**Background**

A soft-fruit grower picks raspberries by hand in polythene tunnels and can no longer find enough pickers. Its own engineering team will build and service a fleet of self-driving raspberry harvesting robots, each with four picking arms, at 24 machines a year.

**Goals**

- Each arm carries 0.2 kg of fruit and pulls berries off with up to 5 N in any direction.
- It picks fruit hanging 1.15 to 1.8 m above the ground, up to 200 mm inside the face of the row.
- Each arm picks a berry at least every 8 s.
- Berries fall no more than 100 mm into the punnet.
- There is room for two 600 × 400 mm fruit trays, changed from the ends of the machine.
- It drives at 0.4 m/s or more, and works 8 h on a charge.
- An arm can be changed in the lane within 20 minutes, without recalibration.

**Constraints**

- The lane is 1.4 m clear between the canes. The robot travels along its middle and turns round in a 2.5 m headland.
- Nothing may stand higher than 2.3 m, even while picking.
- Mass is at most 400 kg, for soft soil and the farm's trailer.
- The supply is 48 V, to suit the farm's chargers.
- The tunnels are humid, dusty and up to 35 °C, and the floor is bare soil. Parts that touch fruit are washed daily.
- People walk in the same lanes. If the robot runs into someone, it must stop before anything rigid reaches them. A hand caught under a descending arm may feel 140 N steadily and 280 N for an instant (ISO/TS 15066). Stop buttons must be in reach at both ends.
- Parts and labour should stay under £45,000 a machine, and all dedicated tooling together under £15,000.

# The design

## What the lane and the fruit ask for

The canes stand 700 mm from the lane's middle, so a cup must reach 900 mm from it. The same arm must fold inside 1.4 m. Fruit height varies by 650 mm, and the cup also needs travel down to the trays.

I estimate the moving masses of an arm at 2.4 kg for the shoulder, 2 kg for the upper arm, 1.2 kg for the forearm and 0.5 kg for the head with fruit.

## Arms that don't carry their own weight

| Choice | Taken | Rejected, and why |
|---|---|---|
| Arm | Vertical shoulder and elbow axes on a lift | Jointed arm with a level shoulder axis: (2 × 0.105 + 1.2 × 0.36 + 0.5 × 0.58) × 9.81 + 5 × 0.58 = 12 N m standing load, and brakes in every joint |
| Steering | Skid steering | Both axles steered 35°: about a 2.8 m circle, too wide for the headland |
| Columns | Two double columns under one roof | Four free columns, each 1.49 m tall and braced alone |
| Grip | Inflatable sleeve round the berry | Two fingers: they press at two spots and need a separate catcher |

The links are 210 and 276 mm, and the cup's mouth lies 94 mm beyond the wrist, so the reach is 580 mm. With the shoulder 380 mm from the middle, the cup gets to 960 mm, 260 mm inside the row.

## A metre of lift

The carriage travels 1,000 mm on two 15 mm profile rails. That puts the cup's mouth between 1,022 and 2,022 mm above the ground.

A 200 W servo with brake drives a belt through 5:1. At 180 N and 500 mm/s it delivers 90 W. Without fruit, and with 1 kg of carriage and neck, 6.9 kg hangs on it, or 68 N.

A neck reaches through a brushed slot in the column. Its waist is 20 mm wide and 30 mm high, with a 14 mm groove for the lines, which leaves a section modulus of about 1,230 mm³. The arm at full reach bends it with about 24 N m, so the stress is 20 MPa, against some 95 MPa in fatigue.

The spine is too long for our mills. One rail therefore lies against an extruded edge, and the other is set by running the carriage along it.

## Joints against their loads

| Axis | Needs at the limit | Has, rated / peak |
|---|---|---|
| Shoulder, 20:1 hollow reducer | 5 N × 0.58 m = 2.9 N m | 8 / 20 N m |
| Elbow, two belt stages, 25:1 | 5 N × 0.37 m = 1.9 N m | 3 / 5 N m |
| Wrist roll, geared motor and 2:1 | 0.5 kg × 9.81 × 0.053 m = 0.26 N m | 0.55 / 0.85 N m |
| Wheel, turning on the spot | 981 N × 0.4 × 440/360 × 0.15 m = 72 N m | 75 / 150 N m |

The wheel figure takes 400 kg and a sideways friction of 0.4. What the arm joints have left accelerates them. Shoulder and elbow need no brakes, because gravity doesn't turn a vertical axis.

Bearings come in spaced pairs: 6807 at the shoulder, 6805 at the elbow and 6801 at the wrist.

## A cup that grips, catches and tips

The cup rises round the berry, and air at up to 0.3 bar closes a 1 mm silicone sleeve from its 35 mm bore. The picked fruit drops into a pocket below, which widens upward so that berries roll out. The wrist then turns the head over a punnet. Three screws release the sleeve for washing.

A question for the buyer: are two berries a trip enough, or must the pocket grow to hold 0.2 kg, which makes the head bulkier among the canes?

## Meeting people

Each bumper is a switching edge on two sprung rods, and slides back 85 mm. At 0.47 m/s, 90 ms of delay costs 42 mm. Braking on wet soil (friction 0.35) adds 0.47² / (2 × 9.81 × 0.35) = 32 mm, 74 mm in all. Both bumpers must grow to at least the 1.23 m over the folded arms, with their noses further ahead of the heads than the robot takes to stop. Their guides, which mustn't jam when one end is hit, then have to be worked out again. The folded heads reach 0.76 m ahead of the robot's middle, so with 0.08 m to stop in, the turning circle grows to about 2 × √(0.62² + 0.84²) = 2.1 m.

At its lowest an arm stands 27 mm above a cabinet, where a hand could be caught. The lift drive is limited to a quarter of its force downward: 45 + 68 = 113 N. A third switch slows the last stretch to 100 mm/s.

Three stop buttons and both bumpers act on a two-channel relay with two contactors in series.

## Made with few hard tools

At 24 machines, the £15,000 tooling limit rules out moulds for the covers. Three extrusion dies and one silicone mould remain, yet to be quoted against it.

| Pieces | Material | Process | What it asks of the shape |
|---|---|---|---|
| Chassis, motor mounts | Steel S235 | Laser, brake, weld | Flat blanks, slots that locate |
| Deck, uprights, tray rails | Aluminium 6063-T6 | Sawn slotted profile | Square cuts, core threads |
| Column posts, spines | Aluminium 6063-T6 | Own extrusions, sawn | Grooves and screw ports in the section |
| Panels, roof | Aluminium 5052-H32 | Laser | Flat, no bends |
| Cabinets | Steel DC01 | Laser, brake, weld | One sheet per box |
| Arm plates | Aluminium 6061-T6 | Laser, bored | Seats for housings and shafts bored afterwards |
| Drive housings | Aluminium 6061-T6 | Turned | Round, seats cut from one side where possible |
| Joint shafts | Stainless 303 | Turned | Hollow, for the lines |
| Neck, wrist housing | Aluminium 6061-T6 | Milled | Open grooves and bores |
| Arm covers, head, cup rim | PA12 | Powder printing | Ways out for loose powder |
| Sleeve | Silicone | Moulded | Side cores at its waist |

Motors, reducers, guide rails, drives, cameras, batteries, wheels and most cabinet units are bought.

## Lines through the joints

An arm's cables and air line run under the deck, through a drag chain and the neck, then through the hollow shafts, so none of them can snag on canes. Loose lengths take up the twist:

- Shoulder: 110° over 0.53 m, 208° a metre
- Elbow: 150° over 0.43 m, 349° a metre
- Wrist: 155° over 0.487 m, 318° a metre

The lines are rated for 360° a metre. The air line has no loose loop at the elbow or wrist: 150° over the 0.114 m up the elbow's shaft is about 1,320° a metre, and 155° over the 0.3 m to the head about 510°, both beyond its rating. It needs loops of at least 0.42 and 0.44 m there, or swivels, and is then to be tested.

Each arm has its own cabinet. A fan moving 15 m³/h carries off 35 W at 7 K above the tunnel's air. Cooling of the central one, with a 60 W computer and a 30 W pump, has yet to be worked out.

## Building and servicing it

1. Weld and coat the chassis, then fit its drives, bumpers and batteries.
2. Screw the profile frame together on a table and bolt it to the carrier.
3. Build each lift on its spine, stand the columns, and close them with panels and roof.
4. Fit the central cabinet, then the tray rails, then the four corner cabinets.
5. Build the arms on a bench from the shoulder outward, threading the lines as they go.
6. Bolt on the arms and plug them in.
7. Fit the aerials, row cameras, stop boxes and tray, then test the stop circuit and calibrate.

An arm comes off with one plug behind a hatch and four M5 screws. Two dowels put it back in place. Batteries slide out at the ends.

## Check against the brief

| Target | Verdict |
|---|---|
| 0.2 kg and 5 N | Joints met by calculation, the elbow closest at 1.9 of 3 N m; **0.2 kg of fruit missed**, as the pocket holds only two berries; the sleeve's hold on a berry is to be tested |
| Fruit at 1.15–1.8 m | Met: 1.02–2.02 m |
| 200 mm into the row | Met: 260 mm |
| 8 s a berry | To be tested; lowering a cup from 1.8 m to the tray alone takes about 2.5 s |
| 100 mm fall | **Missed: about 150 mm at best** |
| Two trays, changed from the ends | Met: two 603 mm stations, open at the ends, and 406 mm between the posts |
| 0.4 m/s | Met: 0.47 m/s |
| 8 h | To be tested; controls draw up to 330 W, which leaves about 295 W of the 5 kWh for motion |
| Arm change in 20 minutes | To be tested; to spare recalibration, a way to bring a new arm's joint zeros to the drives must be found |
| 1.4 m lane | Met: 1.23 m over the folded arms |
| 2.5 m headland | Room met: 1.85 m circle, and about 2.1 m with the wider bumpers; turning on soft soil is to be tested, as 72 of 75 N m leaves little, and the motors' heating above that must be calculated |
| 2.3 m height | Met: 2.12 m with an arm fully up and its head rolled on edge |
| 400 kg | 340 kg by estimate, to be weighed |
| 48 V | Met: two 48 V batteries |
| Heat, damp, dust and washing | To be tested |
| Contact with people | **Missed**: the folded heads stand outside the bumper's 780 mm and can reach someone first, and the sides, which swing out in a turn, need a guard too. A trapped hand feels 113 N steadily, of 140 N allowed; the instant force, 255 of 280 N by calculation, is to be tested |
| Stop buttons at both ends | Met: two at the front, 0.5 and 0.8 m up, one at the rear, 0.8 m up |
| Cost | Machine and tooling not costed, which is due before release; printed covers, laser-cut plates and stock profile serve it |

The fall follows from the heights. A parked upper arm clears the tray's rim by 34 mm, and changing a tray takes 12 mm of that. Raising the tray by the other 22 mm would still leave over 120 mm. A chute would cure it, but is one more surface to wash. It must be added all the same, serve every punnet and leave no single drop over 100 mm; its place, clear of arms and trays, has to be worked out. Until then a foam pad in each punnet softens the fall.

Other weak spots are the bumpers' width, which leaves the folded heads uncovered, the elbow cable's thin twist margin, the air line's twist, the 11 mm of bumper travel left on wet soil, and a wrist that must find its stop at every start. The elbow cable's loop must be lengthened, and the stopping distance measured on wet soil.

Open points, none of them yet in the model that follows:

- Bumpers and side guards: hold up the release, as people walk in the lanes
- Chute: holds up the release, as the fall misses the brief
- Air line: holds up the release until its loops or swivels are drawn
- Pocket: holds up the release until it has grown or the buyer has settled for two berries, as 0.2 kg of fruit is missed

design.py (build123d, millimetres) builds the pieces and their assembly, and ends with product, the parts list, where each made piece names the folder of its shop programs. Its other words: bodies: what moves as one, the first standing still; joins: how the copies of a body hold; joints: a tree, each at 0 in the pose drawn; stops: copies that meet at the end of a range; couples: gears, screws, belts and cables; rolls: how it runs on the floor; springs: their two ends; cables: drawn only; order: each copy with the way it comes from, and how far; show: about six seconds of the product at work; along: threaded on before the wire is fixed; slings: cloth or cord fast to two bodies; bends: pressed aside as the other moves; yearly: how many are made in a year; spec: the ratings, loads, sizes and flows of such a product; drives: what moves each axis; tools: tool points with their payload. Part 1 of 6:

FILE: design.py
"""Four-arm raspberry harvester on a skid-steered carrier. x lies across the lane, y along it."""

import math
from collections import defaultdict, namedtuple
from functools import cache

from build123d import *


UP, DOWN, RIGHT, LEFT, BACK, FRONT = (0, 0, 1), (0, 0, -1), (1, 0, 0), (-1, 0, 0), (0, 1, 0), (0, -1, 0)
SIDES = (-1, 1)
ON_BASE = (Align.CENTER, Align.CENTER, Align.MIN)
CUT = Mode.SUBTRACT

# Stock sheet and plate, and the inside radius to which each sheet is bent
THIN, PANEL, SHEET, PLATE, THICK, SLAB = 1.21, 1.9, 3.04, 4.76, 6.35, 7.94
BEND_RADIUS = {THIN: 1.6, PANEL: 2.5, SHEET: 3.5, PLATE: 5}
PITCH = {1.6: 0.35, 2: 0.4, 2.5: 0.45, 3: 0.5, 4: 0.7, 5: 0.8, 6: 1, 8: 1.25, 10: 1.5}
CLEAR = {1.6: 1.8, 2: 2.4, 2.5: 3, 3: 3.4, 4: 4.5, 5: 5.5, 6: 6.6, 8: 9}
PILOT = {2.9: 2.3, 3.5: 2.8}  # holes for thread-forming screws
PRESS, LIGHT_PRESS = 0.02, 0.01  # interference on a pressed seat, and on a small bearing's
SLIP, BONDED = 0.01, 0.02  # play of a ring that is clamped or floats, and of one that is set with retaining compound
LEAD_IN = 0.5
EDGE_BREAK = 0.3  # every cut edge of sheet and plate is broken so far before it is coated; it isn't drawn

# Carrier
WHEEL_D, WHEEL_W, RIM_D, RIM_W, LUGS, LUG_H = 300, 88, 166, 68, 16, 9
WHEEL_X, AXLE_Y, AXLE_Z = 360, 440, WHEEL_D / 2
CHASSIS_X, CHASSIS_Y, CHASSIS_Z, CHASSIS_FLANGE_X = 150, 495, 120, 235
CARRIER_Z, TOP_X, TOP_Y = 465, 330, 674
UNDER_TOP = CARRIER_Z - PLATE
END_Y, END_X = CHASSIS_Y + PLATE, 190
MOUNT_X, MOUNT_REACH, MOUNT_W, MOUNT_Z = 299, 92, 2 * (END_Y - AXLE_Y + PLATE), (108, 245)
WEB_X, WEB_Y = MOUNT_X - MOUNT_REACH + 12, 2 * AXLE_Y - END_Y  # the end plates and webs lap behind the mounts' flanges
OUTRIGGER_NOTCH, BULKHEAD_Z = MOUNT_X - MOUNT_REACH - 4, 340
OUTRIGGER_Z, OUTRIGGER_W = 172, 240
GEARBOX_BOLTS = [(a * 36, b * 32) for a in SIDES for b in SIDES]
HUB_X, HUB_LENGTH, HUB_BORE, HUB_FACE, WHEEL_BOLT_R = 308, 55, 20, 52, 38  # 20 mm shaft, DIN 6885 key 6 x 6
BATTERY = (196, 440, 180)
BATTERY_Y = END_Y - BATTERY[1] / 2
BATTERY_STOP, BATTERY_PAD, PAD_SQUEEZE, BATTERY_PLAY = (180, 60), (150, 40, 15), 5, 3  # play and pad take up 2 mm of weld pull and the coat
RUNNER, RUNNER_X, RUNNER_SCREWS = (25, 430, 3), 60, (-170, 0, 170)  # a battery slides on two of them, clear of the floor's seam
RUNNER_Y = CHASSIS_Y - RUNNER[1] / 2
BATTERY_Z = CHASSIS_Z + SHEET + RUNNER[2]
TUB_HATCH, TUB_OPENING, TUB_HATCH_Z = (340, 280), (300, 240), 305
TUB_HATCH_SCREWS = [(x, side * 130) for x in (-150, -50, 50, 150) for side in SIDES] + [(side * 160, 0) for side in SIDES]
TUB_DRAINS = [(115, side * 200) for side in SIDES]
HANDLE_W, HANDLE_D, HANDLE_Z, HANDLE_REACH = 176, 20, 166, 40
BATTERY_PLUG, PLUG_NOSE, BATTERY_SOCKET_SCREWS = (18, 38, 34), (14, 34, 12), [(0, side * 26) for side in SIDES]
ACCESSORY_SCREWS = [(side * 133, 143) for side in SIDES]
BAR_Z, KNOB_X, KNOB_Z = (232, 270), 112, 262
# A bumper trips within 5 mm, and then slides back 85 on its springs; nothing rigid of the frame stands within 100 of its nose.
BUMPER_W, BUMPER_Y, BUMPER_Z = 780, (764, 800), (472, 497)
BUMPER_TRAVEL, BUMPER_SCREWS = BUMPER_Y[0] - PLATE - TOP_Y, [(side * 11, sum(BUMPER_Z) / 2) for side in SIDES]
BUMPER_ROD, BUMPER_ROD_X, BUMPER_ROD_Z, BUMPER_COLLAR, CLIP_BEARING = (12, 480), 184, 432, (22, 12), 14.7
BUMPER_GUIDE, BUMPER_GUIDE_Y, BUMPER_GUIDE_SCREWS, BUSH_FLANGE = (32, 378, 39), 668, (23, 355), 1.5  # so long that a bumper slides when it is met at its end
BUMPER_GUIDE_Z, BUMPER_GUIDE_WINDOW, GUIDE_PACKER_D = UNDER_TOP - SHEET, 20, 24  # under the tub's flange, with a way to the nut of a top screw
BUMPER_SPRING = (1.6, 18, 64, 450)  # wire, outside, coils, free length: each presses with 19 N, and 36 at the end
BUMPER_SPRING_LENGTH = BUMPER_GUIDE[1] - 2 * (SHEET + BUSH_FLANGE) - BUMPER_COLLAR[1]
LAMP_X, LAMP_Y, LAMP_Z, LAMP_BRACKET_W, LAMP_SCREW = 270, 600, 412, 102, 15
VISOR_W, VISOR_Z, VISOR_DEPTH, VISOR_SWEEP, VISOR_SCREW_X = 248, (358, 415), 80, 14, 112
VISOR_FACE_SCREWS = [(a * 35, b * 18) for a in SIDES for b in SIDES]
AERIAL_Y, AERIAL_Z, AERIAL_W, DOME_X, FLAT_AERIAL_X, AERIAL_SCREW, DOME_STUB = 636, 538, 294, -104, 62, 50, 40
CONTROL_X, CONTROL_Y, CONTROL_Z, CONTROL_BOX, CONTROL_SCREW = 260, LAMP_Y, 511, (136, 45, 62), 58
CONTROL_BUTTONS, CONTROL_LEAD_Y, BUTTON_DEPTH = (-30, 2, 38), 24, 25
FOOT_SCREWS, FOOT_REACH, AERIAL_REACH = [(side * 30, 24) for side in SIDES], 36, 90  # feet of the red brackets
WHEEL_MOTOR_X, GEARBOX_W, LEVER_X, LEVER_Z, LEVER_D = -44, 100, 68, -16, 10
RELEASE_D, RELEASE_HUB, LEVER_SEAT, LEVER_FLAT, LEVER_STEM, LEVER_ARM = 14, (20, 8), 12, 4, 23.5, 46
RELEASE_END = GEARBOX_W / 2 + 0.5 + RELEASE_HUB[1]
LEVER_SCREW_Y = RELEASE_END - RELEASE_HUB[1] / 2
LAMP_LENSES, VISOR_CAMERA_SHIFT = ((-21, 10), (0, 17), (21, 10)), 8
CONTROLLER, CONTROLLER_SCREW_X = (200, 70, 100), 70
CARRIER_COMPUTER, COMPUTER_RISE = (160, 90, 50), 60  # it stands so far above its hatch's middle
COMPUTER_SCREWS = [(a * 70, b * 35) for a in SIDES for b in SIDES]
MOTOR_LEAD_Z, MOTOR_LEAD_Y, END_LEAD_Z, BATTERY_LEAD = 345, 360, 438, (-120, 188)  # ways for leads
TOP_LEADS = {"controls": (146, -624, 24), "aerial": (0, -652, 18)}  # x, y, diameter; both lie outside the tub
TOP_GLAND_Y, PLUG_WAY = 400, 16  # a USB-C plug is 14 across its corners
END_LEADS = [(0, sum(VISOR_Z) / 2), (0, END_LEAD_Z)]
TOP_SCREWS = [(a * 180, b * 460) for a in SIDES for b in SIDES]

# Frame: 30 mm slotted profile with 8 mm slots and M8 cores, 20 mm profile under the tray
PROFILE, SLOT_LIP, TRAY_PROFILE, TRAY_LIP = 30, 2.2, 20, 1.8
SLOT_DEPTH, HEAD_BORE, POST_WASHER_T = 9, 15, 4  # in the deck the M8 heads are sunk to the core; on the posts washers bridge the slot
DECK_Z = CARRIER_Z + PROFILE
DECK_X, DECK_Y = 452, 552
POST_X, OUTER_RAIL_X = 218, DECK_X - PROFILE / 2
INNER_RAIL_X = POST_X + PROFILE
BAY = 2 * POST_X - PROFILE
END_RAIL_Y, TALL_POST_Y, DECK_CROSS_Y = DECK_Y - PROFILE / 2, 282, 180
DECK_RAIL = 2 * (DECK_Y - PROFILE)
SHORT_POST, TALL_POST = 390, 785
UPPER_CROSS_Z = DECK_Z + TALL_POST - PROFILE / 2
SIDE_RAIL_Z, SIDE_RAIL = UPPER_CROSS_Z - PROFILE, 2 * TALL_POST_Y + PROFILE
TRAY_Z, TRAY_RAIL_ENDS, TRAY_Y, TRAY = 868, (-567, 682), 365, (400, 600, 52)  # ISO 3394 tray, 600 x 400, in the rear of two stations
TRAY_STOP, TRAY_PLAY, TRAY_LIFT = (12, 6.5), 3, 12
TRAY_PITCH = TRAY[1] + TRAY_PLAY + TRAY_STOP[0]
TRAY_RAIL = TRAY_RAIL_ENDS[1] - TRAY_RAIL_ENDS[0]
TRAY_RAIL_Z = TRAY_Z - TRAY_PROFILE / 2
TRAY_CROSS_Z = TRAY_Z - TRAY_PROFILE - PROFILE / 2
TRAY_RAIL_SCREWS = (-END_RAIL_Y, 0, END_RAIL_Y)
PUNNET, PUNNET_WALL, PUNNET_PAD = (186, 112, 44), 0.8, (170, 96, 6)
CARRIER_BOLTS = (-230, -90, 90, 230)
SPLASH_SCREWS = (-400, 0, 400)
GUSSET, GUSSET_HOLE, GUSSET_WALL = 28, PROFILE / 2, 4
UPPER_GUSSET_X, UPPER_GUSSET_Y = (BAY - PROFILE) / 2, TALL_POST_Y - PROFILE / 2
STOP_BOX, STOP_LEAD = (85, 50, 76), (-23, -32)
STOP_Z = {-1: 809, 1: 800}  # at the front, and at the rear under the tray's rail
ROW_CAMERA_Z, ROW_CAMERA_TILT, ROW_CAMERA_OFFSET = 1208, 28, (36, 24)
ROW_CAMERA_LOOP = ((52, 19, -8), (52, 26, 37), (32, 40, 64), (18, 48, 28))  # its lead: inward, out from the post, and up
ROW_CAMERA_LEAD, TONGUE = 26, (7.9, 2, 11)  # a tongue has 0.3 of play in the post's slot
CRADLE_WINDOW = 18  # from the cradle's floor; the wall at its rim is 2 thick
DEPTH_CAMERA = (90, 25, 25)
ROD_AERIAL_Z, ROD_AERIAL_SCREW, WASHER_T = 1665, 178, 3

# Columns. A lift's own x runs across its column's end, and its y inward from that face.
COLUMN_X, COLUMN_W, COLUMN_L, COLUMN_H, COLUMN_R = 380, 204, 504, 1487, 25
COLUMN_Z = DECK_Z + SLAB
ROOF_Z = COLUMN_Z + COLUMN_H
ROOF_WAIST, ROOF_NOTCH = 112, 163
PANEL_SCREW, PANEL_ROWS, PANEL_GAP = 34, [1944 - 316 * k for k in range(5)], 0.5
SLOT_W, SLOT_Z, BRISTLES = 66, (660, 1920), 1.5
CORNER_PORT, MIDDLE_PORT, GROOVE, FIN, FIN_REACH = 12.5, 11, 6, 4, 21  # screw ports and panel grooves
BASE_BOLT_Y = 60
LINE_HOLE, LINE_SLOT = (0, 22), (76, 22)  # where a lift's lines come up through the base

# Lift
LIFT_RANGE = (-50, 950)  # at its foot a pot stays 27 above the cabinet's lid
CARRIAGE_Z, CARRIAGE_W, CARRIAGE_H, CARRIAGE_Y = 878, 121, 150, 40
SPINE_Y, SPINE_W, SPINE_WEB, SPINE_PORT = 65, 124, 5, (56, 100)
RAIL_X, RAIL_Y, RAIL_Z, RAIL_W, RAIL_LENGTH, RAIL_HOLES = 42, 64, 748, 15, 1160, [40 + 60 * k for k in range(19)]
RAIL_EDGE, RAIL_PAD = (3, 2), (12, 2)  # width and height of the edge that the first rail is pushed against, and of the pads behind the rails' screws
BLOCK_Z, BLOCK_SCREW, RAIL_SEAT = 52, 13, 7.2
DRIVE_Z, IDLER_Z, LIFT_BELT_Y, LIFT_BELT_W, LIFT_BELT_T = 560, 1970, 43, 15, 1.6
IDLER_THROW = 2  # of the eccentric that tensions the belt
LIFT_PULLEY = (20, 5)  # teeth, pitch
LIFT_PILOT, LIFT_BOLT_R = 40, 26  # 60 mm planetary gearbox
BUFFER_D, BUFFER_W, POST_D, POST_H = 24, 14, 16, SPINE_Y - CARRIAGE_Y + 7
BUFFER_Z = [CARRIAGE_Z + end + side * (CARRIAGE_H / 2 + BUFFER_D / 2 + 1) for end, side in zip(LIFT_RANGE, SIDES)]
SWITCH_Z = [CARRIAGE_Z + end + side * (CARRIAGE_H / 2 - 10) for end, side in zip(LIFT_RANGE, SIDES)]  # they trip 10 before the ends
CREEP_SWITCH = (-6, CARRIAGE_Z + LIFT_RANGE[0] + CARRIAGE_H / 2 - 10)  # the carriage covers it over its lowest 140 mm: as long as a pot is within 167 of the cabinet's lid
LIFT_SWITCHES = [(0, SWITCH_Z[0]), CREEP_SWITCH, (0, SWITCH_Z[1])]
SWITCH_GAP = 1.2
NECK_W, NECK_WAIST, NECK_H, NECK_LENGTH, NECK_GROOVE = 40, 20, 30, 87, 14
NECK_END_SCREWS = [(a * 13.5, b * 8) for a in SIDES for b in SIDES]
NECK_ARM_SCREWS = [(side * 13.5, y) for side in SIDES for y in (-48, -26)]
NECK_DOWELS, NECK_DOWEL = [(side * 13.5, -37) for side in SIDES], (4, 12)
CLAMP_SCREWS = [(26.5, side * 15) for side in SIDES]
CHAIN_SPAN, CHAIN_Y, CHAIN_H, CHAIN_MOVING_Z, CHAIN_FIXED_Z, CHAIN_ARCH_Z, CHAIN_TAB = 75, (10, 32), 15, 935, 1390, 1430, 10
CHAIN_BRACKET_SCREWS = (76, 87)
# Diameter and place in the chain of the shoulder's motor and encoder lines, the elbow's, the signal cable and the air line. The last two keep motors and encoders apart.
LIFT_LINES = [(6, 2.9, -4), (3.5, 2.7, 5.1), (5.5, -3, -4.1), (3.5, -2.7, 5.1), (4, 2.7, 1.1), (4, -2.7, 1.1)]

# Arm. Heights count from the top of the neck, on which the arm is bolted.
ARM_Z = CARRIAGE_Z + NECK_H / 2
SHOULDER_Y, UPPER_ARM, FOREARM = 183, 210, 276
SHOULDER_LIMIT, ELBOW_LIMIT, WRIST_LIMIT, OVERTRAVEL = 110, 150, 155, 2
ARM_POSES = {"front left": (44, -120), "front right": (-45, 120), "rear right": (46, -120), "rear left": (-46, 120)}
SHELL = 2.5
POT_R, POT_TAIL, POT_TAIL_W, POT_SEAM, POT_TOP, POT_SPLIT, POT_FOOT = 62, 170, 96, 22, 42, -30, -121
POT_SPLIT_R, POT_FOOT_R, POT_TAIL_FOOT = 57, 50, -19
POT_SCREWS = [(side * x, y) for side in SIDES for x, y in ((35, -35), (33, 142))]
CUP_SCREW_R = 23
POT_FRONT_SCREWS, POT_FRONT_SEAT = [Vector(FRONT).rotate(Axis.Z, side * 24) for side in SIDES], 59.5
HATCH_W, HATCH_Y, HATCH_PLAY, HATCH_SCREWS = 84, (68, 132), 0.3, [(side * 26.5, 125.5) for side in SIDES]
NECK_END = SHOULDER_Y + CARRIAGE_Y - SLAB - NECK_LENGTH  # from the shoulder's axis
LINK_R, LINK_ROOT_R, NECK_R, NECK_GAP = 52, 57, 33, 2
LINK1_FOOT, LINK1_SEAM, LINK1_TOP, LINK1_CONE, LINK1_HUMP = 61, 95, 113, 128, 131
LINK2_FOOT, LINK2_SEAM, LINK2_TOP, LINK2_WAIST, LINK2_NOSE = 152, 182, 204, (104, 47), (155, 31)
TUBE, TUBE_WALL, TUBE_CORNER, TUBE_START = 35, 2, 4, 28
LINK1_SCREWS = [(x, side * 31) for x in (72, 146) for side in SIDES]
LINK2_SCREWS, LINK2_PADS = ([(x, side * 27) for side in SIDES] for x in (88, 28))
STOP_LUG, LIP = (25, 30, 8), (3, 1.5, 0.3)  # inner radius, outer radius, height; height, wall, play
BOSS_SEAT, LINK_SEAT, BOSS_DEPTH = 6, 3, 12.5  # screw pillars

# Shoulder drive
SHOULDER_BEARINGS, SHOULDER_TOP = (-8, 18), 25
REDUCER_Z, DRIVE_D, DRIVE_BOLT_R, SHOULDER_RATIO = (-44, -20), 84, 37, 20
MOTOR_Z, STATOR_Z, STATOR_D, ROTOR_BEARINGS = (-88, -51), (-74, -56), 60, (-85, -53)
ROTOR_COLLAR, SPRING_WASHER, SPRING_ROOM = (26, 4), (26.5, 31.6, 0.4, 3), 1  # bore, outside, stock, waves
SPRING_PRESS = 0.3  # the washer's crests are drawn so far into the bearing's ring
ROTOR_SEAT, ROTOR_NOSE, ROTOR_BORE, LINE_TUBE, REDUCER_CAM = 23, 19, 16.5, (15, 16), 30  # four lines fill a third of the tube
FUNNEL, FUNNEL_SEAT = (14.4, 32, 6), 28  # throat, outside, radius of its flare
SHOULDER_BARREL, SHOULDER_BOLT_R, SHOULDER_HUB_R, SHOULDER_PLATE_R = 67, 38.5, 15.5, 56
REDUCER_PILOT = 62  # it also lets a socket onto the locknut
OUTPUT_SOCKET, INPUT_SOCKET = 24.04, 18.24  # the reducer's bores, across their flats
SHOULDER_FLATS, FLATS_TURN, SHOULDER_SET_SCREW_Z = (23.8, -28, -17), 45, -24  # the round centres the shaft; each flat stands 0.12 clear
SHOULDER_DOWEL, ELBOW_DOWEL = (4, 12), (3, 10)
CONNECTOR, CONNECTOR_NOSE, CONNECTOR_HOOD, CONNECTOR_Z = (67, 15.4), (52.8, 6, 11), (67, 19), -10  # D-sub shell size 5; the arm is unplugged here
CONNECTOR_Y, SOCKET_SCREWS = (66, 80, 120), [(side * 30, 71) for side in SIDES]  # the hood is 40 long, and has 8 behind it to be drawn
MOTOR_WIRE_HOLE, ROTOR_FLATS = (0, 23), (18.12, -42, -31)  # flats: across, from, to; they have 0.12 of play in the reducer
ENCODER_BOARD, ENCODER_R, ENCODER_HOLES = (18, 32, 1.6), 20, [(8, side * 12) for side in SIDES]
MAGNET_D, MAGNET_T, MAGNET_GAP, MAGNET_TRACKS_R = 55, 3, 2.9, 24.28  # nonius tracks of 64 and 63 pole pairs, 0.4 above the chip
SHOULDER_MAGNET_SEAT, ELBOW_MAGNET_SEAT = 38, 28

# Elbow drive
PLATE1_Z, PLATE1_W = 91, 72
PLATE1_TOP = PLATE1_Z + SLAB
ELBOW_MOTOR_X, COUNTER_X, ELBOW_MOTOR_SCREW_R, COUNTER_SCREW_Y = 40.2, 114.4, 11, 15  # for belts of 250 and 345
FAST_PULLEYS, SLOW_PULLEYS = ((16, 2), (80, 2)), ((16, 3), (80, 3))  # teeth, pitch
FAST_BELT, SLOW_BELT = (71, 6, 0.8), (80.5, 9, 1.1)  # lower edge, width, back
COUNTER_BEARINGS, ELBOW_BEARINGS, ELBOW_TOP = (91, 101), (91, 108), 115
ELBOW_PILOT, ELBOW_BOLT_R, ELBOW_HUB_R, ELBOW_FLAT = 46, 31, 12, (11, 79, 91)
COUNTER_FLAT = (3.4, FAST_BELT[0] - 1, 88)  # from the axis, from, to
PLATE2_TOP = LINK2_SEAM - TUBE / 2
PLATE2_Z = PLATE2_TOP - THICK
TUBE_SCREWS = [(x, side * 9) for x in (40, 94) for side in SIDES]
HUB_BOARD_X, PULLEY_HUB = -26, 5
PULLEY_FOOT, SUPPORT_Z, SUPPORT_FLANGE = FAST_BELT[0] - 1.5 - PULLEY_HUB, FAST_BELT[0] + FAST_BELT[1] + 2, 4
PULLEY_SCREW_Z = PULLEY_FOOT + PULLEY_HUB / 2

# Wrist and head. Their x counts from the seam between them.
WRIST_LENGTH, WRIST_W, WRIST_TOP, WRIST_SPIGOT, SPIGOT_SCREW_X = 45, 38, 29, 20, -55
WRIST_MODULE, WRIST_TEETH, PINION_TEETH, GEAR_X, GEAR_W, BACKLASH = 0.5, 32, 16, -59.5, 5, 0.04
WRIST_CENTRES, WRIST_MOTOR_TURN = WRIST_MODULE * (WRIST_TEETH + PINION_TEETH) / 2, 45  # the motor lies in a corner of the forearm
WRIST_BEARINGS, GEAR_ROOM_X, WRIST_WAY = (-39, -SHEET - 5), -53.5, 17.5
SPIGOT_END = -WRIST_LENGTH - WRIST_SPIGOT
WRIST_MOTOR, WRIST_PILOT, WRIST_BOLT_R, MOTOR_FACE_X = (13, 72), 6, 4.75, SPIGOT_END - PANEL
PINION_HUB, MOTOR_PLATE_SCREWS = (6.7, 3.5), [(-12.3, 8), (8, -12.3)]
PINION_BUSH, PINION_SOCKET = (3, 4.5, 4), 5.5
WRIST_STOP_R = 14.5  # the head of the lower cover screw is the wrist's stop
COVER_SCREWS = [(0, -WRIST_STOP_R), (0, 22)]
ROLL_D, ROLL_BORE, ROLL_NOSE, HEAD_SCREW_X, HEAD_SCREW_Z = 12, 7, 17.5, 13, 11.5
NIPPLE = (36, 0, -1.4)
POCKET_FLOOR, POCKET_DEPTH, POCKET_BLEND, DRAIN = 28, 48, 6, 4
THROAT = (25, 0, -9)
BOWL, BOWL_R, CUP_TILT, CUP_R, CUP_LENGTH, RIM_H = (62, 0, -47), 35, 36, 31, 43, 12
CUP_BORE, MOUTH, MEMBRANE_H, MEMBRANE_T, MEMBRANE_FLANGE, MEMBRANE_SQUEEZE, RIM_SCREW_R = 44, 35, 28, 1, 2.5, 0.5, 27.8
MEMBRANE_SHORE = 20  # Shore A: the bore closes to 20 mm at 0.15 bar, to 16 at 0.22 and to 10 at 0.3
MEMBRANE_BRIM, SPACER_KEY, INSERT = 49.6, (22.8, 4, 3), (2, 3, 4)
WING = [(0, 18, 12, 15, 11), (22, 18, 11, 15, 10), (42, 19, 8, 15, 9), (68, 23, 8, 21, 14), (86, 26, 10, 16, 11), (95, 28, 12, 5, 4)]  # y, x, z, half length, half height
TIP_CAMERA, TIP_CAMERA_AIM = (18, 76, 6), (115, 0, 35)

# Cabinets
CABINET, CENTRAL, LID_H, LID_GAP = (285, 285, 179), (380, 510, 199), 18, 3
CABINET_X, CABINET_Y = POST_X + PROFILE / 2 + CABINET[0] / 2, DECK_Y - CABINET[1] / 2
CABINET_BOLTS = [(x - CABINET_X, side * 100) for x in (INNER_RAIL_X, OUTER_RAIL_X) for side in SIDES]
CENTRAL_BOLTS = [(a * 165, b * DECK_CROSS_Y) for a in SIDES for b in SIDES]
LOCK_INSET, LUG_W, LID_POST = 22, 70, 25  # a lid is screwed down onto two posts
LUG_DROP = LID_POST + THIN - LID_H - LID_GAP
GASKET, FOAM_SQUEEZE = 2, 0.3
GLAND_PLATE, GLAND_OPENING, GLAND_PLATE_Z = (250, 152), (214, 112), 88
GLAND_PLATE_SCREWS = [(a * 59, b * 65) for a in SIDES for b in SIDES] + [(side * 116, 0) for side in SIDES]
ENTRY, ENTRY_GLANDS, ENTRY_SCREW, ENTRY_Z = (96, 146), [(side * 22, 30 * k - 45) for k in range(4) for side in SIDES], 67, 92
CABINET_ENTRY_Y, CABINET_VENT_Y, CENTRAL_ENTRY_X, CENTRAL_VENT, VENT = 62, -46, 112, (-49, 127), 116
CENTRAL_ENTRY_Z, VENT_OPENING = ENTRY_Z + 14, 92
GLAND_SIZES = [20, 16, 16, 16, 16, 16, 16, 20]  # moulded USB and Ethernet plugs pass the M20 holes, and a split gland closes round their leads
ENTRY_T, GLAND_H, UNIT_FLOOR = 6, 34, THIN + THICK
FLOOR_HOLE, FLOOR_HOLE_D, UNIT_EAR = (0, 0), 56, 14
# Diameter and place of each line in a cabinet's floor: the arm's, then the lift motor's two and the limit switches'
FLOOR_LINES = [(d, 9 - 2 * x, -2 * y) for d, x, y in LIFT_LINES] + [(6, -7, -6), (5, -16, -6), (3, -7, 8), (3, -15, 8), (3, -11, 15)]
SWITCH, SWITCH_Y = (30, 11), -45
SERVICE_PANEL, SERVICE_OPENING, SERVICE_AT = (32, 56), (24, 48), (34, 135)
# Units on the mounting plates: x, y, length, width, height
CABINET_UNITS = {"Lift drive": [(72, 0, 50, 130, 110)], "Joint drive": [(8, -80, 42, 70, 75), (8, 80, 42, 70, 75)], "Valve block": [(-62, 95, 50, 32, 50)], "Arm controller": [(-62, 32, 56, 24, 60)],
                 "Cabinet fuses": [(115, 88, 30, 64, 45)]}
VALVE_BOARD, VALVE_BOARD_AT, BOARD_SPACER = (70, 100, 1.6), (-65, -50), 8
VALVE_BOARD_SOCKETS = {"supply": (-14, 41), "valves": (14, 41), "fan": (-18, -41), "coils": (-4, -41), "pressure": (20, -22)}
VALVE_BOARD_HOLES = [(a * 30, b * 45) for a in SIDES for b in SIDES]
CENTRAL_UNITS = {"Computer": [(-70, -115, 140, 170, 85)], "Network switch": [(-125, 95, 40, 110, 100)], "Converter 24 V": [(-75, 95, 55, 150, 60)], "Converter 12 V": [(-15, 95, 45, 110, 45)],
                 "Safety relay": [(20, -100, 25, 100, 110)], "Contactor": [(62, -60, 45, 70, 80), (62, -162, 45, 70, 80)], "Precharge unit": [(20, -204, 25, 44, 50)],
                 "Fuse block": [(122, -105, 60, 170, 45)], "Air pump": [(52, 85, 65, 120, 85)], "Air reservoir": [(122, 85, 56, 130, 62)]}


# ---------------------------------------------------------------- Features that many pieces share

Drilled = namedtuple("Drilled", "at along d depth pitch blind countersink reamed flat", defaults=(0, False, 0, False, False))


def tapped(at, along, d, depth, blind=False, pitch=None):
    return Drilled(at, along, d, depth, pitch or PITCH[d], blind)


def dowel_hole(dowel, at, depth=0):
    """Tight and blind, or a slip fit through a plate of that depth."""
    d, length = dowel
    return Drilled(at, DOWN, d + 0.02 * bool(depth), depth or length / 2 + 1, reamed=True)


def on_circle(radius, count, start=0):
    turns = [math.radians(start + 360 * k / count) for k in range(count)]
    return [(radius * math.cos(turn), radius * math.sin(turn)) for turn in turns]


def facing(at, way):
    """A place whose z points along way."""
    return Plane(at, z_dir=way).location


def rod(d, at, way, length, mode=Mode.ADD):
    with Locations(facing(at, way)):
        Cylinder(d / 2, length, align=ON_BASE, mode=mode)


def block(xs, ys, zs, mode=Mode.ADD):
    with Locations((min(xs), min(ys), min(zs))):
        Box(*(max(v) - min(v) for v in (xs, ys, zs)), align=Align.MIN, mode=mode)


def across(size):
    return -size / 2, size / 2


def drill(holes):
    for hole in holes:
        rod(hole.d, hole.at, hole.along, hole.depth, CUT)
        if hole.blind:
            rod(hole.d - hole.pitch, hole.at, hole.along, hole.depth + 3 * hole.pitch, CUT)
        if hole.reamed:
            rod(hole.d - 0.2, hole.at, hole.along, hole.depth + 0.5, CUT)
            with Locations(facing(hole.at, hole.along) * Pos(0, 0, hole.depth + 0.5)):
                Cone(hole.d / 2 - 0.1, 0.2, 0.25 * hole.d, align=ON_BASE, mode=CUT)
        if hole.countersink:
            with Locations(facing(hole.at, hole.along)):
                Cone(hole.countersink / 2, hole.d / 2, (hole.countersink - hole.d) / 2, align=ON_BASE, mode=CUT)


def contour(steps, inside=False, lead_in=LEAD_IN):
    """Radius and z along a row of turned steps (diameter, from, to), with every free edge chamfered."""
    sign, points = -1 if inside else 1, []
    for k, (d, start, end) in enumerate(steps):
        for z, way, neighbour in ((start, 1, steps[k - 1] if k else None), (end, -1, steps[k + 1] if k + 1 < len(steps) else None)):
            rise = sign * (d - neighbour[0]) / 2 if neighbour else 2 * lead_in
            c = min(lead_in, rise / 2)
            points += [(d / 2 - sign * c, z), (d / 2, z + way * c)][::way] if c > 0.1 else [(d / 2, z)]
    return points


def turned(outside, inside=None, lead_in=LEAD_IN):
    """The half section of a turned piece."""
    bore = contour(inside, True, lead_in) if inside else [(0, outside[0][1]), (0, outside[-1][2])]
    with BuildSketch(Plane.XZ) as section:
        Polygon(*contour(outside, False, lead_in), *bore[::-1], align=None)
    return section.sketch


def folded(points, thickness, plane):
    """The section of a sheet bent at right angles. points run along one face, with the metal to their left."""
    corners = [Vector(p) for p in points]
    normals = [(b - a).normalized().rotate(Axis.Z, 90) * thickness for a, b in zip(corners, corners[1:])]
    shifts = [normals[0], *(a + b for a, b in zip(normals, normals[1:])), normals[-1]]
    with BuildSketch(plane) as section:
        with BuildLine():
            Polyline(*corners, *[c + s for c, s in zip(corners, shifts)][::-1], close=True)
        make_face()
        for k in range(1, len(corners) - 1):
            turns_left = normals[k - 1].cross(normals[k]).Z > 0
            for corner, outer in ((corners[k], turns_left), (corners[k] + shifts[k], not turns_left)):
                fillet(section.vertices().sort_by_distance(corner)[0], BEND_RADIUS[thickness] + thickness * outer)
    return section.sketch


def oval(start, end, plane=Plane.XY):
    """The outline round two circles (x, radius)."""
    (x0, r0), (x1, r1) = start, end
    lean = math.asin((r0 - r1) / (x1 - x0))
    a, b = [(x + r * math.sin(lean), r * math.cos(lean)) for x, r in (start, end)]
    with BuildSketch(plane) as outline:
        with BuildLine():
            ThreePointArc(a, (x0 - r0, 0), (a[0], -a[1]))
            Line((a[0], -a[1]), (b[0], -b[1]))
            ThreePointArc((b[0], -b[1]), (x1 + r1, 0), b)
            Line(b, a)
        make_face()
    return outline.sketch


# ---------------------------------------------------------------- Standard parts

SOCKET_HEADS = {1.6: (3, 1.6, 1.5), 2: (3.8, 2, 1.5), 2.5: (4.5, 2.5, 2), 3: (5.5, 3, 2.5), 4: (7, 4, 3), 5: (8.5, 5, 4), 6: (10, 6, 5), 8: (13, 8, 6)}  # across, high, key
BUTTON_HEADS = {2.5: (4.7, 1.5, 1.5), 3: (5.7, 1.65, 2), 4: (7.6, 2.2, 2.5), 5: (9.5, 2.75, 3), 6: (10.5, 3.3, 4), 8: (14, 4.4, 5)}
SUNK_HEADS = {4: (8.96, 2.48, 2.5), 5: (11.2, 3.1, 3), 6: (13.44, 3.72, 4)}
PAN_HEADS = {2.9: (5.5, 2.4, 2), 3.5: (6.65, 2.9, 2.5)}
BEARINGS = {"695": (5, 7.6, 13, 4), "688": (8, 10.6, 16, 5), "6801": (12, 14.9, 21, 5), "6804": (20, 23.8, 32, 7), "6805": (25, 28.8, 37, 7), "6807": (35, 39, 47, 7)}  # bore, inner ring, outside, width


@cache
def make_screw(kind, d, length):
    wide, high, key = {"cap": SOCKET_HEADS, "button": BUTTON_HEADS, "sunk": SUNK_HEADS, "tapping": PAN_HEADS}[kind][d]
    r, w = d / 2, wide / 2
    head = {"cap": [(r, 0), (w, 0), (w, high), (0, high)], "sunk": [(r, -high), (w, 0), (0, 0)]}.get(kind, [(r, 0), (w, 0), (w, 0.3 * high), (0.62 * w, high), (0, high)])
    with BuildPart() as screw:
        with BuildSketch(Plane.XZ):
            Polygon((0, -length), (r, -length), *head, align=None)
        revolve(axis=Axis.Z)
        with BuildSketch(Plane.XY.offset(head[-1][1])):
            RegularPolygon(key / 2, 6, major_radius=False)
        extrude(amount=-0.55 * high, mode=CUT)
    return screw.part


@cache
def make_set_screw(d, length):
    with BuildPart() as screw:
        rod(d, (0, 0, 0), DOWN, length)
        with BuildSketch():
            RegularPolygon(d / 4, 6, major_radius=False)
        extrude(amount=-length / 2, mode=CUT)
    return screw.part


@cache
def make_ring(bore, outside, height):
    with BuildPart() as ring:
        Cylinder(outside / 2, height, align=ON_BASE)
        Hole(bore / 2)
    return ring.part


def make_inner_ring(size):
    bore, shoulder, _, width = BEARINGS[size]
    return make_ring(bore, shoulder, width)


def make_outer_ring(size):
    _, shoulder, outside, width = BEARINGS[size]
    return make_ring(shoulder + 0.5, outside, width)


def spacer_steps(size, zs):
    """A sleeve between the inner rings of a pair, as long as the housing's shoulder: the clamping force passes the balls by."""
    bore, shoulder, _, width = BEARINGS[size]
    return [(shoulder - 0.3, zs[0] + width, zs[1])], [(bore + 0.1, zs[0] + width, zs[1])]


@cache
def make_spring_washer():
    """A wave washer, as it is fitted. Its crests preload the rotor's floating bearing"""
    bore, outside, stock, waves = SPRING_WASHER
    rise = SPRING_ROOM + SPRING_PRESS - stock
    with BuildPart() as wave:
        for phase in range(0, 361, 30):
            with BuildSketch(Plane.XZ.rotated((0, 0, phase / waves))), Locations((bore / 2, rise * (1 - math.cos(math.radians(phase))) / 2)):
                Rectangle((outside - bore) / 2, stock, align=Align.MIN)
        loft()
    with BuildPart() as washer, PolarLocations(0, waves):
        add(wave.part)
    return washer.part


@cache
def make_standoff(d, length):
    with BuildPart() as post:
        with BuildSketch():
            RegularPolygon(5, 6, major_radius=False)
        extrude(amount=length)
        rod(d, (0, 0, 0), DOWN, 8)
        rod(d, (0, 0, length), DOWN, 12, CUT)
    return post.part


@cache
def make_nut(d, flats, height):
    with BuildPart() as nut:
        with BuildSketch():
            RegularPolygon(flats / 2, 6, major_radius=False)
            Circle(d / 2, mode=CUT)
        extrude(amount=height)
    return nut.part


@cache
def make_insert_nut(d, flats, height, overall):
    """Its nylon collar locks it."""
    with BuildPart() as nut:
        add(make_nut(d, flats, height))
        with Locations((0, 0, height)):
            Cone(0.47 * flats, 0.4 * flats, overall - height, align=ON_BASE)
        Hole(d / 2)
    return nut.part


@cache
def make_dowel(d, length):
    with BuildPart() as pin:
        revolve(turned([(d, 0, length)], lead_in=d / 10), Axis.Z)
    return pin.part


@cache
def make_locknut(d, face, outside, height):
    with BuildPart() as nut:
        with BuildSketch(Plane.XZ):
            Polygon((d / 2, 0), (face / 2, 0), (outside / 2, 2), (outside / 2, height), (d / 2, height), align=None)
        revolve(axis=Axis.Z)
        with PolarLocations(outside / 2, 4):
            Box(4, 4, height, align=ON_BASE, mode=CUT)
    return nut.part


@cache
def make_slot_nut(d):
    """M5 for a 6 mm slot, others for an 8 mm slot. Its origin lies on the profile's face, and the slot runs along x."""
    with BuildPart() as nut:
        with BuildSketch(Plane.YZ):
            half = [(5, -TRAY_LIP), (5, -3.4), (2.8, -5.7)] if d == 5 else [(7.5, -SLOT_LIP), (7.5, -5), (5.4, -7.2)]
            Polygon(*half, *[(-y, z) for y, z in half[::-1]], align=None)
        extrude(amount=9, both=True)
        Hole(d / 2)
    return nut.part


@cache
def make_v_ring(d):
    """It is stretched over its shaft, and its lip presses on z = 0."""
    r = d / 2 - 0.55
    with BuildPart() as seal:
        with BuildSketch(Plane.XZ):
            Polygon((r, 1.5), (r + 3.7, -0.2), (r + 4.5, -0.2), (r + 2, 2), (r + 4.5, 2.4), (r + 3.5, 5), (r, 5), align=None)
        revolve(axis=Axis.Z)
    return seal.part


@cache
def make_bush(d, sheet):
    """It snaps into a hole of that size, with its flange on z = 0, and keeps leads from chafing."""
    r = d / 2 - 0.05
    with BuildPart() as bush:
        with BuildSketch(Plane.XZ):
            Polygon((r - 1.2, BUSH_FLANGE), (r + 1.5, BUSH_FLANGE), (r + 1.5, 0), (r, 0), (r, -sheet - 0.1), (r + 0.45, -sheet - 0.1), (r - 0.4, -sheet - 3), (r - 1.2, -sheet - 3), align=None)
        revolve(axis=Axis.Z)
        with PolarLocations(r, 4), Locations((0, 0, -sheet - 3)):
            Box(4, 1.2, sheet + 2.5, align=ON_BASE, mode=CUT)
    return bush.part


def tip_radius(pulley):
    teeth, pitch = pulley
    return teeth * pitch / (2 * math.pi) - {2: 0.25, 3: 0.38, 5: 0.57}[pitch]


def toothed(pulley, z, width, flanges=1):
    """Adds a timing pulley's toothed rim for a belt of that width, with a flange on either side."""
    teeth, pitch = pulley
    r = tip_radius(pulley)
    with BuildSketch(Plane.XY.offset(z - 0.5)) as rim:
        Circle(r)
        with PolarLocations(r - 0.08 * pitch, teeth):
            Circle(0.3 * pitch, mode=CUT)
    extrude(rim.sketch, amount=width + 1)
    for start in (z - 0.5 - flanges, z + width + 0.5):
        rod(2 * r + 3.5, (0, 0, start), UP, flanges)


@cache
def make_belt(pulleys, centres, width, back):
    """Its back only; the teeth lie in the pulleys' grooves"""
    first, second = (tip_radius(p) for p in pulleys)
    with BuildPart() as belt:
        with BuildSketch():
            add(oval((0, first + back), (centres, second + back)))
            add(oval((0, first), (centres, second)), mode=CUT)
        extrude(amount=width)
    return belt.part


# ---------------------------------------------------------------- Carrier

def foot_screws(x, y):
    """Where the screws of a red bracket pass the carrier's top; y is its web, and its foot points to the middle."""
    return [(x + dx, y - math.copysign(dy, y)) for dx, dy in FOOT_SCREWS]


TUB_HATCH_PLACE = Pos(CHASSIS_X, 0, TUB_HATCH_Z) * Plane.YZ.location
CHASSIS_SIDE_HOLES = [tapped((TUB_HATCH_PLACE * Pos(at)).position, LEFT, 4, SHEET) for at in TUB_HATCH_SCREWS]
CHASSIS_SIDE_HOLES += [tapped((RUNNER_X, end * RUNNER_Y + y, CHASSIS_Z + SHEET), DOWN, 4, SHEET) for end in SIDES for y in RUNNER_SCREWS]


@cache
def make_chassis_side():
    """Half of the tub: floor, wall and the flange under the top. The halves are butt-welded from below."""
    with BuildPart() as side:
        extrude(folded([(0, CHASSIS_Z), (CHASSIS_X, CHASSIS_Z), (CHASSIS_X, UNDER_TOP - SHEET), (CHASSIS_FLANGE_X, UNDER_TOP - SHEET)], SHEET, Plane.XZ), amount=CHASSIS_Y, both=True)
        for y in CARRIER_BOLTS:
            rod(CLEAR[8], (POST_X, y, UNDER_TOP), DOWN, SHEET, CUT)
        for end in SIDES:
            rod(24, (CHASSIS_X, end * MOTOR_LEAD_Y, MOTOR_LEAD_Z), LEFT, SHEET, CUT)
        rod(CLEAR[6], (CONTROLLER_SCREW_X, 0, CHASSIS_Z), UP, SHEET, CUT)
        for x, y in TOP_SCREWS[2:] + [(BUMPER_ROD_X, end * (BUMPER_GUIDE_Y - BUMPER_GUIDE_SCREWS[1])) for end in SIDES]:
            rod(CLEAR[5], (x, y, UNDER_TOP), DOWN, SHEET, CUT)
        for x, y in TUB_DRAINS:
            rod(8, (x, y, CHASSIS_Z), UP, SHEET, CUT)
        with BuildSketch(Plane(TUB_HATCH_PLACE)):
            RectangleRounded(*TUB_OPENING, 20)
        extrude(amount=-SHEET, mode=CUT)
        drill(CHASSIS_SIDE_HOLES)
    return side.part


def tub_hatch_outline(screw_holes):
    with BuildSketch() as outline:
        RectangleRounded(*TUB_HATCH, 16)
        with Locations(*TUB_HATCH_SCREWS):
            Circle(screw_holes / 2, mode=CUT)
    return outline.sketch


@cache
def make_tub_hatch():
    """The wheel controller, its fuses and its plugs are reached behind it, and the controller comes out this way"""
    with BuildPart() as hatch:
        extrude(tub_hatch_outline(CLEAR[4]), amount=SHEET)
    return hatch.part


@cache
def make_computer_hatch():
    """It takes the carrier computer's heat, and brings the computer out with it"""
    with BuildPart() as hatch:
        add(make_tub_hatch())
        with Locations((0, COMPUTER_RISE)), Locations(*COMPUTER_SCREWS):
            Hole(CLEAR[4] / 2)
    return hatch.part


@cache
def make_tub_hatch_seal():
    with BuildPart() as seal:
        with BuildSketch():
            add(tub_hatch_outline(4))
            RectangleRounded(*TUB_OPENING, 20, mode=CUT)
        extrude(amount=GASKET)
    return seal.part


CHASSIS_END_HOLES = [tapped((side * VISOR_SCREW_X, sum(VISOR_Z) / 2, PLATE), DOWN, 5, PLATE) for side in SIDES]
CHASSIS_END_HOLES += [tapped((BATTERY_LEAD[0] + x, BATTERY_LEAD[1] + z, PLATE), DOWN, 4, PLATE) for x, z in BATTERY_SOCKET_SCREWS]
CHASSIS_END_HOLES += [tapped((x, z, PLATE), DOWN, 6, PLATE) for x, z in ACCESSORY_SCREWS]


@cache
def make_chassis_end():
    """Its wings carry the outer flanges of the motor mounts, and are slotted for the outriggers."""
    low, high = OUTRIGGER_Z, OUTRIGGER_Z + THICK + 0.4
    with BuildPart() as end:
        with BuildSketch():
            half = [(CHASSIS_X, CHASSIS_Z - 10), (WEB_X, AXLE_Z), (WEB_X, low), (CHASSIS_X, low), (CHASSIS_X, high), (WEB_X, high), (WEB_X, MOUNT_Z[1]),
                    (END_X - 7, MOUNT_Z[1]), (END_X, 340), (CHASSIS_X + 5, 385), (CHASSIS_X + 5, UNDER_TOP)]
            Polygon(*half, *[(-x, z) for x, z in half[::-1]], align=None)
            with Locations((0, BATTERY_Z + BATTERY[2] / 2)):  # a battery slides in here
                RectangleRounded(BATTERY[0] + 2 * BATTERY_PLAY, BATTERY[2] + 2 * BATTERY_PLAY, 4, mode=CUT)
            with Locations(*[(side * x, 300) for side in SIDES for x in (134, 164)]):
                SlotOverall(18, 12, mode=CUT)
            with Locations(*[(side * KNOB_X, KNOB_Z) for side in SIDES]):
                Circle(CLEAR[8] / 2, mode=CUT)
            with Locations(*END_LEADS):
                Circle(12, mode=CUT)
            with Locations(BATTERY_LEAD):
                RectangleRounded(BATTERY_PLUG[0] + 1, BATTERY_PLUG[1] + 1, 1, mode=CUT)
        extrude(amount=PLATE)
        drill(CHASSIS_END_HOLES)
    return end.part


@cache
def make_axle_web():
    """It ties a motor mount's inner flange to the chassis wall, across the outrigger"""
    low, high, notch = OUTRIGGER_Z, OUTRIGGER_Z + THICK + 0.4, OUTRIGGER_NOTCH + 0.4
    with BuildPart() as web:
        with BuildSketch():
            Polygon((CHASSIS_X, CHASSIS_Z + 7), (WEB_X, AXLE_Z), (WEB_X, MOUNT_Z[1]), (CHASSIS_X, MOUNT_Z[1]), (CHASSIS_X, high), (notch, high), (notch, low), (CHASSIS_X, low), align=None)
        extrude(amount=PLATE)
    return web.part


@cache
def make_bulkhead():
    """It arches over a battery, and backs the axle webs from inside the tub"""
    wall, floor, leg, arch = CHASSIS_X - SHEET, CHASSIS_Z + SHEET, BATTERY[0] / 2 + BATTERY_PLAY, BATTERY_Z + BATTERY[2] + BATTERY_PLAY
    with BuildPart() as bulkhead:
        with BuildSketch():
            half = [(leg, arch), (leg, floor), (wall - 5, floor), (wall, floor + 5), (wall, BULKHEAD_Z)]
            Polygon(*half, *[(-x, z) for x, z in half[::-1]], align=None)
            with Locations(BATTERY_LEAD):
                Circle(12, mode=CUT)
        extrude(amount=PLATE)
    return bulkhead.part


# Each lead between the tub and the central cabinet has a gland of its own, in line with the one in the cabinet's wall
TOP_GLANDS = {end: [(-end * (CENTRAL_ENTRY_X + x), end * TOP_GLAND_Y) for x, _ in ENTRY_GLANDS[:2]] for end in SIDES}
CARRIER_TOP_HOLES = [tapped((x, y, PLATE), DOWN, 16, PLATE, pitch=1.5) for pair in TOP_GLANDS.values() for x, y in pair]

@cache
def make_carrier_top():
    feet = foot_screws(0, -AERIAL_Y) + [p for a in SIDES for b in SIDES for p in foot_screws(a * LAMP_X, b * LAMP_Y)]
    with BuildPart() as top:
        with BuildSketch():
            RectangleRounded(2 * TOP_X, 2 * TOP_Y, 12)
            with Locations(*[(side * POST_X, y) for side in SIDES for y in CARRIER_BOLTS]):
                Circle(CLEAR[8] / 2, mode=CUT)
            with Locations(*[(a * BUMPER_ROD_X, b * (BUMPER_GUIDE_Y - y)) for a in SIDES for b in SIDES for y in BUMPER_GUIDE_SCREWS]):
                Circle(CLEAR[5] / 2, mode=CUT)
            with Locations(*feet, *TOP_SCREWS):
                Circle(CLEAR[5] / 2, mode=CUT)
            for x, y, d in TOP_LEADS.values():
                with Locations((x, y)):
                    Circle(d / 2, mode=CUT)
        extrude(amount=PLATE)
        drill(CARRIER_TOP_HOLES)
    return top.part


@cache
def make_outrigger():
    """Its origin lies on the chassis wall, level with an axle."""
    reach, root = MOUNT_X - CHASSIS_X, CHASSIS_Y - AXLE_Y
    with BuildPart() as outrigger:
        with BuildSketch():
            half = [(0, root), (30, OUTRIGGER_W / 2), (reach - 20, OUTRIGGER_W / 2), (reach - 8, MOUNT_W / 2), (OUTRIGGER_NOTCH - CHASSIS_X, MOUNT_W / 2)]
            Polygon(*half, *[(x, -y) for x, y in half[::-1]], align=None)
            fillet([v for v in vertices() if abs(v.Y) > MOUNT_W / 2 + 1], 12)
        extrude(amount=THICK)
    return outrigger.part


@cache
def make_motor_mount():
    """Its origin lies on the axle, in the face toward the wheel."""
    low, high = (z - AXLE_Z for z in MOUNT_Z)
    with BuildPart() as mount:
        extrude(folded([(-MOUNT_REACH, -MOUNT_W / 2), (0, -MOUNT_W / 2), (0, MOUNT_W / 2), (-MOUNT_REACH, MOUNT_W / 2)], PLATE, Plane.XY.offset(low)), amount=high - low, dir=UP)
        rod(32, (0, 0, 0), LEFT, PLATE, CUT)
        block((-PLATE, 0), across(32), (low, 0), CUT)
        for y, z in GEARBOX_BOLTS:
            rod(CLEAR[8], (0, y, z), LEFT, PLATE, CUT)
        for x, z, d in ((-47, 75, 7), (-47, 42, 7), (-60, 60, 14), (-LEVER_X, LEVER_Z, 16)):
            rod(d, (x, -MOUNT_W / 2, z), BACK, MOUNT_W, CUT)
    return mount.part


@cache
def make_wheel_gearbox():
    with BuildPart() as gearbox:
        block((-PLATE - 80, -PLATE), across(GEARBOX_W), (-42, 52))
        fillet(gearbox.edges().filter_by(Axis.X), 8)
        rod(30, (-PLATE, 0, 0), RIGHT, 8)
        rod(25.1, (5, 0, 0), LEFT, 50, CUT)
        for y, z in GEARBOX_BOLTS:
            rod(8, (-PLATE, y, z), LEFT, 16, CUT)
        for d, z, length in ((74, 52, 76), (78, 128, 4), (72, 132, 36)):  # motor, band and parking brake
            rod(d, (WHEEL_MOTOR_X, 0, z), UP, length)
        rod(RELEASE_D + 0.1, (-LEVER_X, -GEARBOX_W / 2, LEVER_Z), BACK, GEARBOX_W, CUT)
    return gearbox.part


@cache
def make_wheel_shaft():
    seat, end = HUB_X - MOUNT_X, HUB_X - MOUNT_X + HUB_LENGTH - 1
    with BuildPart() as shaft:
        rod(25, (-44, 0, 0), RIGHT, 44 + seat)
        rod(HUB_BORE - 0.02, (seat, 0, 0), RIGHT, end - seat)
        block((seat + 4, end - 4), across(5.96), (0, 12.5))
        rod(8, (end, 0, 0), LEFT, 22, CUT)
    return shaft.part


@cache
def make_release_shaft():
    """A quarter turn of its cam opens the gearbox's dog clutch, and the wheel runs free of the brake. It takes its lever at either end"""
    with BuildPart() as shaft:
        rod(RELEASE_D, (0, -RELEASE_END, 0), BACK, 2 * RELEASE_END)
        for side in SIDES:
            rod(RELEASE_HUB[0], (0, -side * RELEASE_END, 0), (0, side, 0), RELEASE_HUB[1])
            with BuildSketch(Plane.XZ.offset(side * RELEASE_END)):
                Circle(LEVER_D / 2 + 0.02)
                split(bisect_by=Plane.YZ.offset(-LEVER_FLAT - 0.02), keep=Keep.TOP)
            extrude(amount=LEVER_SEAT, dir=(0, side, 0), mode=CUT)
            rod(4, (0, -side * LEVER_SCREW_Y, 0), DOWN, RELEASE_HUB[0], CUT)
    return shaft.part


@cache
def make_release_lever():
    """Its flatted stem slides into a hub of the release shaft, where a set screw holds it. It stands out along z, and its arm points along x."""
    with BuildPart() as lever:
        with BuildLine() as path:
            FilletPolyline((0, 0, -LEVER_SEAT), (0, 0, LEVER_STEM), (LEVER_ARM, 0, LEVER_STEM), radius=7)
        with BuildSketch(Plane.XY.offset(-LEVER_SEAT)):
            Circle(LEVER_D / 2)
        sweep(path=path.line)
        block((-LEVER_D, -LEVER_FLAT), across(LEVER_D), (-LEVER_SEAT, 0), CUT)
    return lever.part


HUB_STEPS = [(40, 0, HUB_FACE - 10), (98, HUB_FACE - 10, HUB_FACE), (50, HUB_FACE, HUB_LENGTH)], [(HUB_BORE, 0, HUB_LENGTH)]
HUB_HOLES = [tapped((x, y, HUB_FACE), DOWN, 8, 10) for x, y in on_circle(WHEEL_BOLT_R, 4, 45)]
HUB_KEYWAY = (6, 12.8)


@cache
def make_wheel_hub():
    with BuildPart() as hub:
        revolve(turned(*HUB_STEPS), Axis.Z)
        block((0, HUB_KEYWAY[1]), across(HUB_KEYWAY[0]), (0, HUB_LENGTH), CUT)
        drill(HUB_HOLES)
    return hub.part


@cache
def make_rim():
    """Its origin is the middle of the wheel, and z points outward."""
    r, w, disc = RIM_D / 2, RIM_W / 2, HUB_X + HUB_FACE - WHEEL_X
    with BuildPart() as rim:
        with BuildSketch(Plane.XZ):
            Polygon((25.1, disc), (r - 14, disc), (r - 10, -w), (r, -w - 4), (r, -w), (r - 7, -w + 2), (r - 7, w - 2), (r, w), (r, w + 4), (r - 10, w), (r - 14, disc + 3), (25.1, disc + 3), align=None)
        revolve(axis=Axis.Z)
        with Locations(*on_circle(WHEEL_BOLT_R, 4, 45)):
            Hole(CLEAR[8] / 2)
    return rim.part


def tyre_section(radius, width):
    r, w = RIM_D / 2, RIM_W / 2
    with BuildSketch(Plane.XZ) as section:
        with BuildLine():
            Polyline((r, -w), (r - 7, -w + 2), (r - 7, w - 2), (r, w))
            for side in SIDES:
                ThreePointArc((r, side * w), (r + 28, side * width / 2), (radius - 11, side * (width / 2 - 4)))
            ThreePointArc((radius - 11, 4 - width / 2), (radius, 0), (radius - 11, width / 2 - 4))
        make_face()
    return section.sketch


@cache
def make_tyre():
    r = WHEEL_D / 2
    with BuildPart(mode=Mode.PRIVATE) as lug:
        for z, turn, drop in ((-5, 0, 0), (21, 9, 2.5), (37, 12, 9), (WHEEL_W / 2, 13, 17)):
            with BuildSketch(Plane.XY.offset(z).rotated((0, 0, turn))), Locations((r - 32, 0)):
                Trapezoid(20, 32 - drop, 83, rotation=-90, align=(Align.CENTER, Align.MIN))
        loft(ruled=True)
    with BuildPart() as tyre:
        revolve(tyre_section(r - LUG_H, WHEEL_W - 4), Axis.Z)
        with PolarLocations(0, LUGS, 5):
            add(lug.part)
        with PolarLocations(0, LUGS, 5 + 180 / LUGS):
            add(lug.part.mirror(Plane.XY))
    return tyre.part


@cache
def make_battery():
    """Its origin is the middle of its underside."""
    with BuildPart() as battery:
        Box(*BATTERY, align=ON_BASE)
        fillet(battery.edges().filter_by(Axis.Y), 6)
        chamfer(battery.edges().group_by(Axis.Y)[-1], 4)  # lead-in
        face = -BATTERY[1] / 2
        with BuildLine() as handle:
            FilletPolyline(*[(x * (HANDLE_W - HANDLE_D) / 2, face - y, HANDLE_Z) for x, y in ((-1, 0), (-1, HANDLE_REACH), (1, HANDLE_REACH), (1, 0))], radius=14)
        with BuildSketch(Plane(handle.line @ 0, z_dir=FRONT)):
            Circle(HANDLE_D / 2)
        sweep(path=handle.line)
    return battery.part


@cache
def make_battery_stop():
    """It stands on the floor behind a battery, which the bar presses against its pad"""
    with BuildPart() as stop:
        with BuildSketch():
            Rectangle(*BATTERY_STOP, align=(Align.CENTER, Align.MIN))
            fillet(vertices().group_by(Axis.Y)[-1], 8)
        extrude(amount=PLATE)
    return stop.part


@cache
def make_battery_pad():
    with BuildPart() as pad:
        Box(*BATTERY_PAD, align=ON_BASE)
    return pad.part


RUNNER_HOLES = [Drilled((0, y, RUNNER[2]), DOWN, CLEAR[4], RUNNER[2], countersink=SUNK_HEADS[4][0]) for y in RUNNER_SCREWS]


@cache
def make_battery_runner():
    with BuildPart() as runner:
        Box(*RUNNER, align=ON_BASE)
        drill(RUNNER_HOLES)
    return runner.part


@cache
def make_battery_socket():
    """Its flange lies on the chassis at z = 0."""
    width, height, _ = BATTERY_PLUG
    with BuildPart() as socket:
        with BuildSketch():
            RectangleRounded(width + 8, height + 26, 4)
            with Locations(*BATTERY_SOCKET_SCREWS):
                Circle(CLEAR[4] / 2, mode=CUT)
        extrude(amount=3)
        block(across(width), across(height), (-30, 0))
        block(across(PLUG_NOSE[0]), across(PLUG_NOSE[1]), (3 - PLUG_NOSE[2], 3), CUT)
    return socket.part


@cache
def make_battery_plug():
    """It ends the battery's leads. Pulled, it cuts the battery off, and it also fits the charger."""
    with BuildPart() as plug:
        Box(*BATTERY_PLUG, align=ON_BASE)
        fillet(plug.edges().filter_by(Axis.Z), 3)
        block(across(PLUG_NOSE[0] + 2 * PRESS), across(PLUG_NOSE[1]), (-PLUG_NOSE[2], 0))
    return plug.part


@cache
def make_carrier_computer():
    """Its base lies on its hatch at z = 0"""
    length, width, height = CARRIER_COMPUTER
    with BuildPart() as computer:
        block(across(length), across(width), (-height, 0))
        fillet(computer.edges().filter_by(Axis.Z), 5)
        for x, y in COMPUTER_SCREWS:
            rod(4, (x, y, 0), DOWN, 10, CUT)
    return computer.part


@cache
def make_wheel_controller():
    with BuildPart() as controller:
        Box(*CONTROLLER, align=ON_BASE)
        with Locations((0, 0, CONTROLLER[2])), GridLocations(20, 0, 9, 1):
            Box(12, CONTROLLER[1], 24, mode=CUT)
        for side in SIDES:
            rod(6, (side * CONTROLLER_SCREW_X, 0, 0), UP, 14, CUT)
    return controller.part


@cache
def make_battery_bar():
    low, high = BAR_Z
    with BuildPart() as bar:
        with BuildSketch():
            half = [(84, low), (KNOB_X - 10, KNOB_Z - 14), (KNOB_X + 14, KNOB_Z - 14), (KNOB_X + 14, KNOB_Z + 14), (KNOB_X - 14, KNOB_Z + 14), (84, high)]
            Polygon(*half, *[(-x, z) for x, z in half[::-1]], align=None)
            fillet(vertices(), 5)
            with Locations(*[(side * KNOB_X, KNOB_Z) for side in SIDES]):
                Circle(CLEAR[8] / 2, mode=CUT)
        extrude(amount=PLATE)
    return bar.part


@cache
def make_knob():
    with BuildPart() as knob:
        rod(24, (0, 0, 8), UP, 16)
        fillet(knob.edges(), 5)
        rod(15, (0, 0, 0), UP, 9)
        rod(8, (0, 0, 0), DOWN, 18)
    return knob.part


@cache
def make_bumper():
    """A switching edge on its rail, which is tapped from behind. Its origin lies on the floor, under the robot's middle."""
    near, far = BUMPER_Y
    with BuildPart() as bumper:
        block(across(BUMPER_W), BUMPER_Y, BUMPER_Z)
        fillet(bumper.edges().filter_by(Axis.X).group_by(Axis.Y)[-1], 10)
        with BuildSketch(Plane.XY.offset(BUMPER_Z[0] - 1)), Locations((0, near)):
            RectangleRounded(BUMPER_W, 2 * (far - near) + 1, 16)
        extrude(amount=30, mode=Mode.INTERSECT)
        for x, z in bumper_threads():
            rod(5, (x, near, z), BACK, 12, CUT)
    return bumper.part
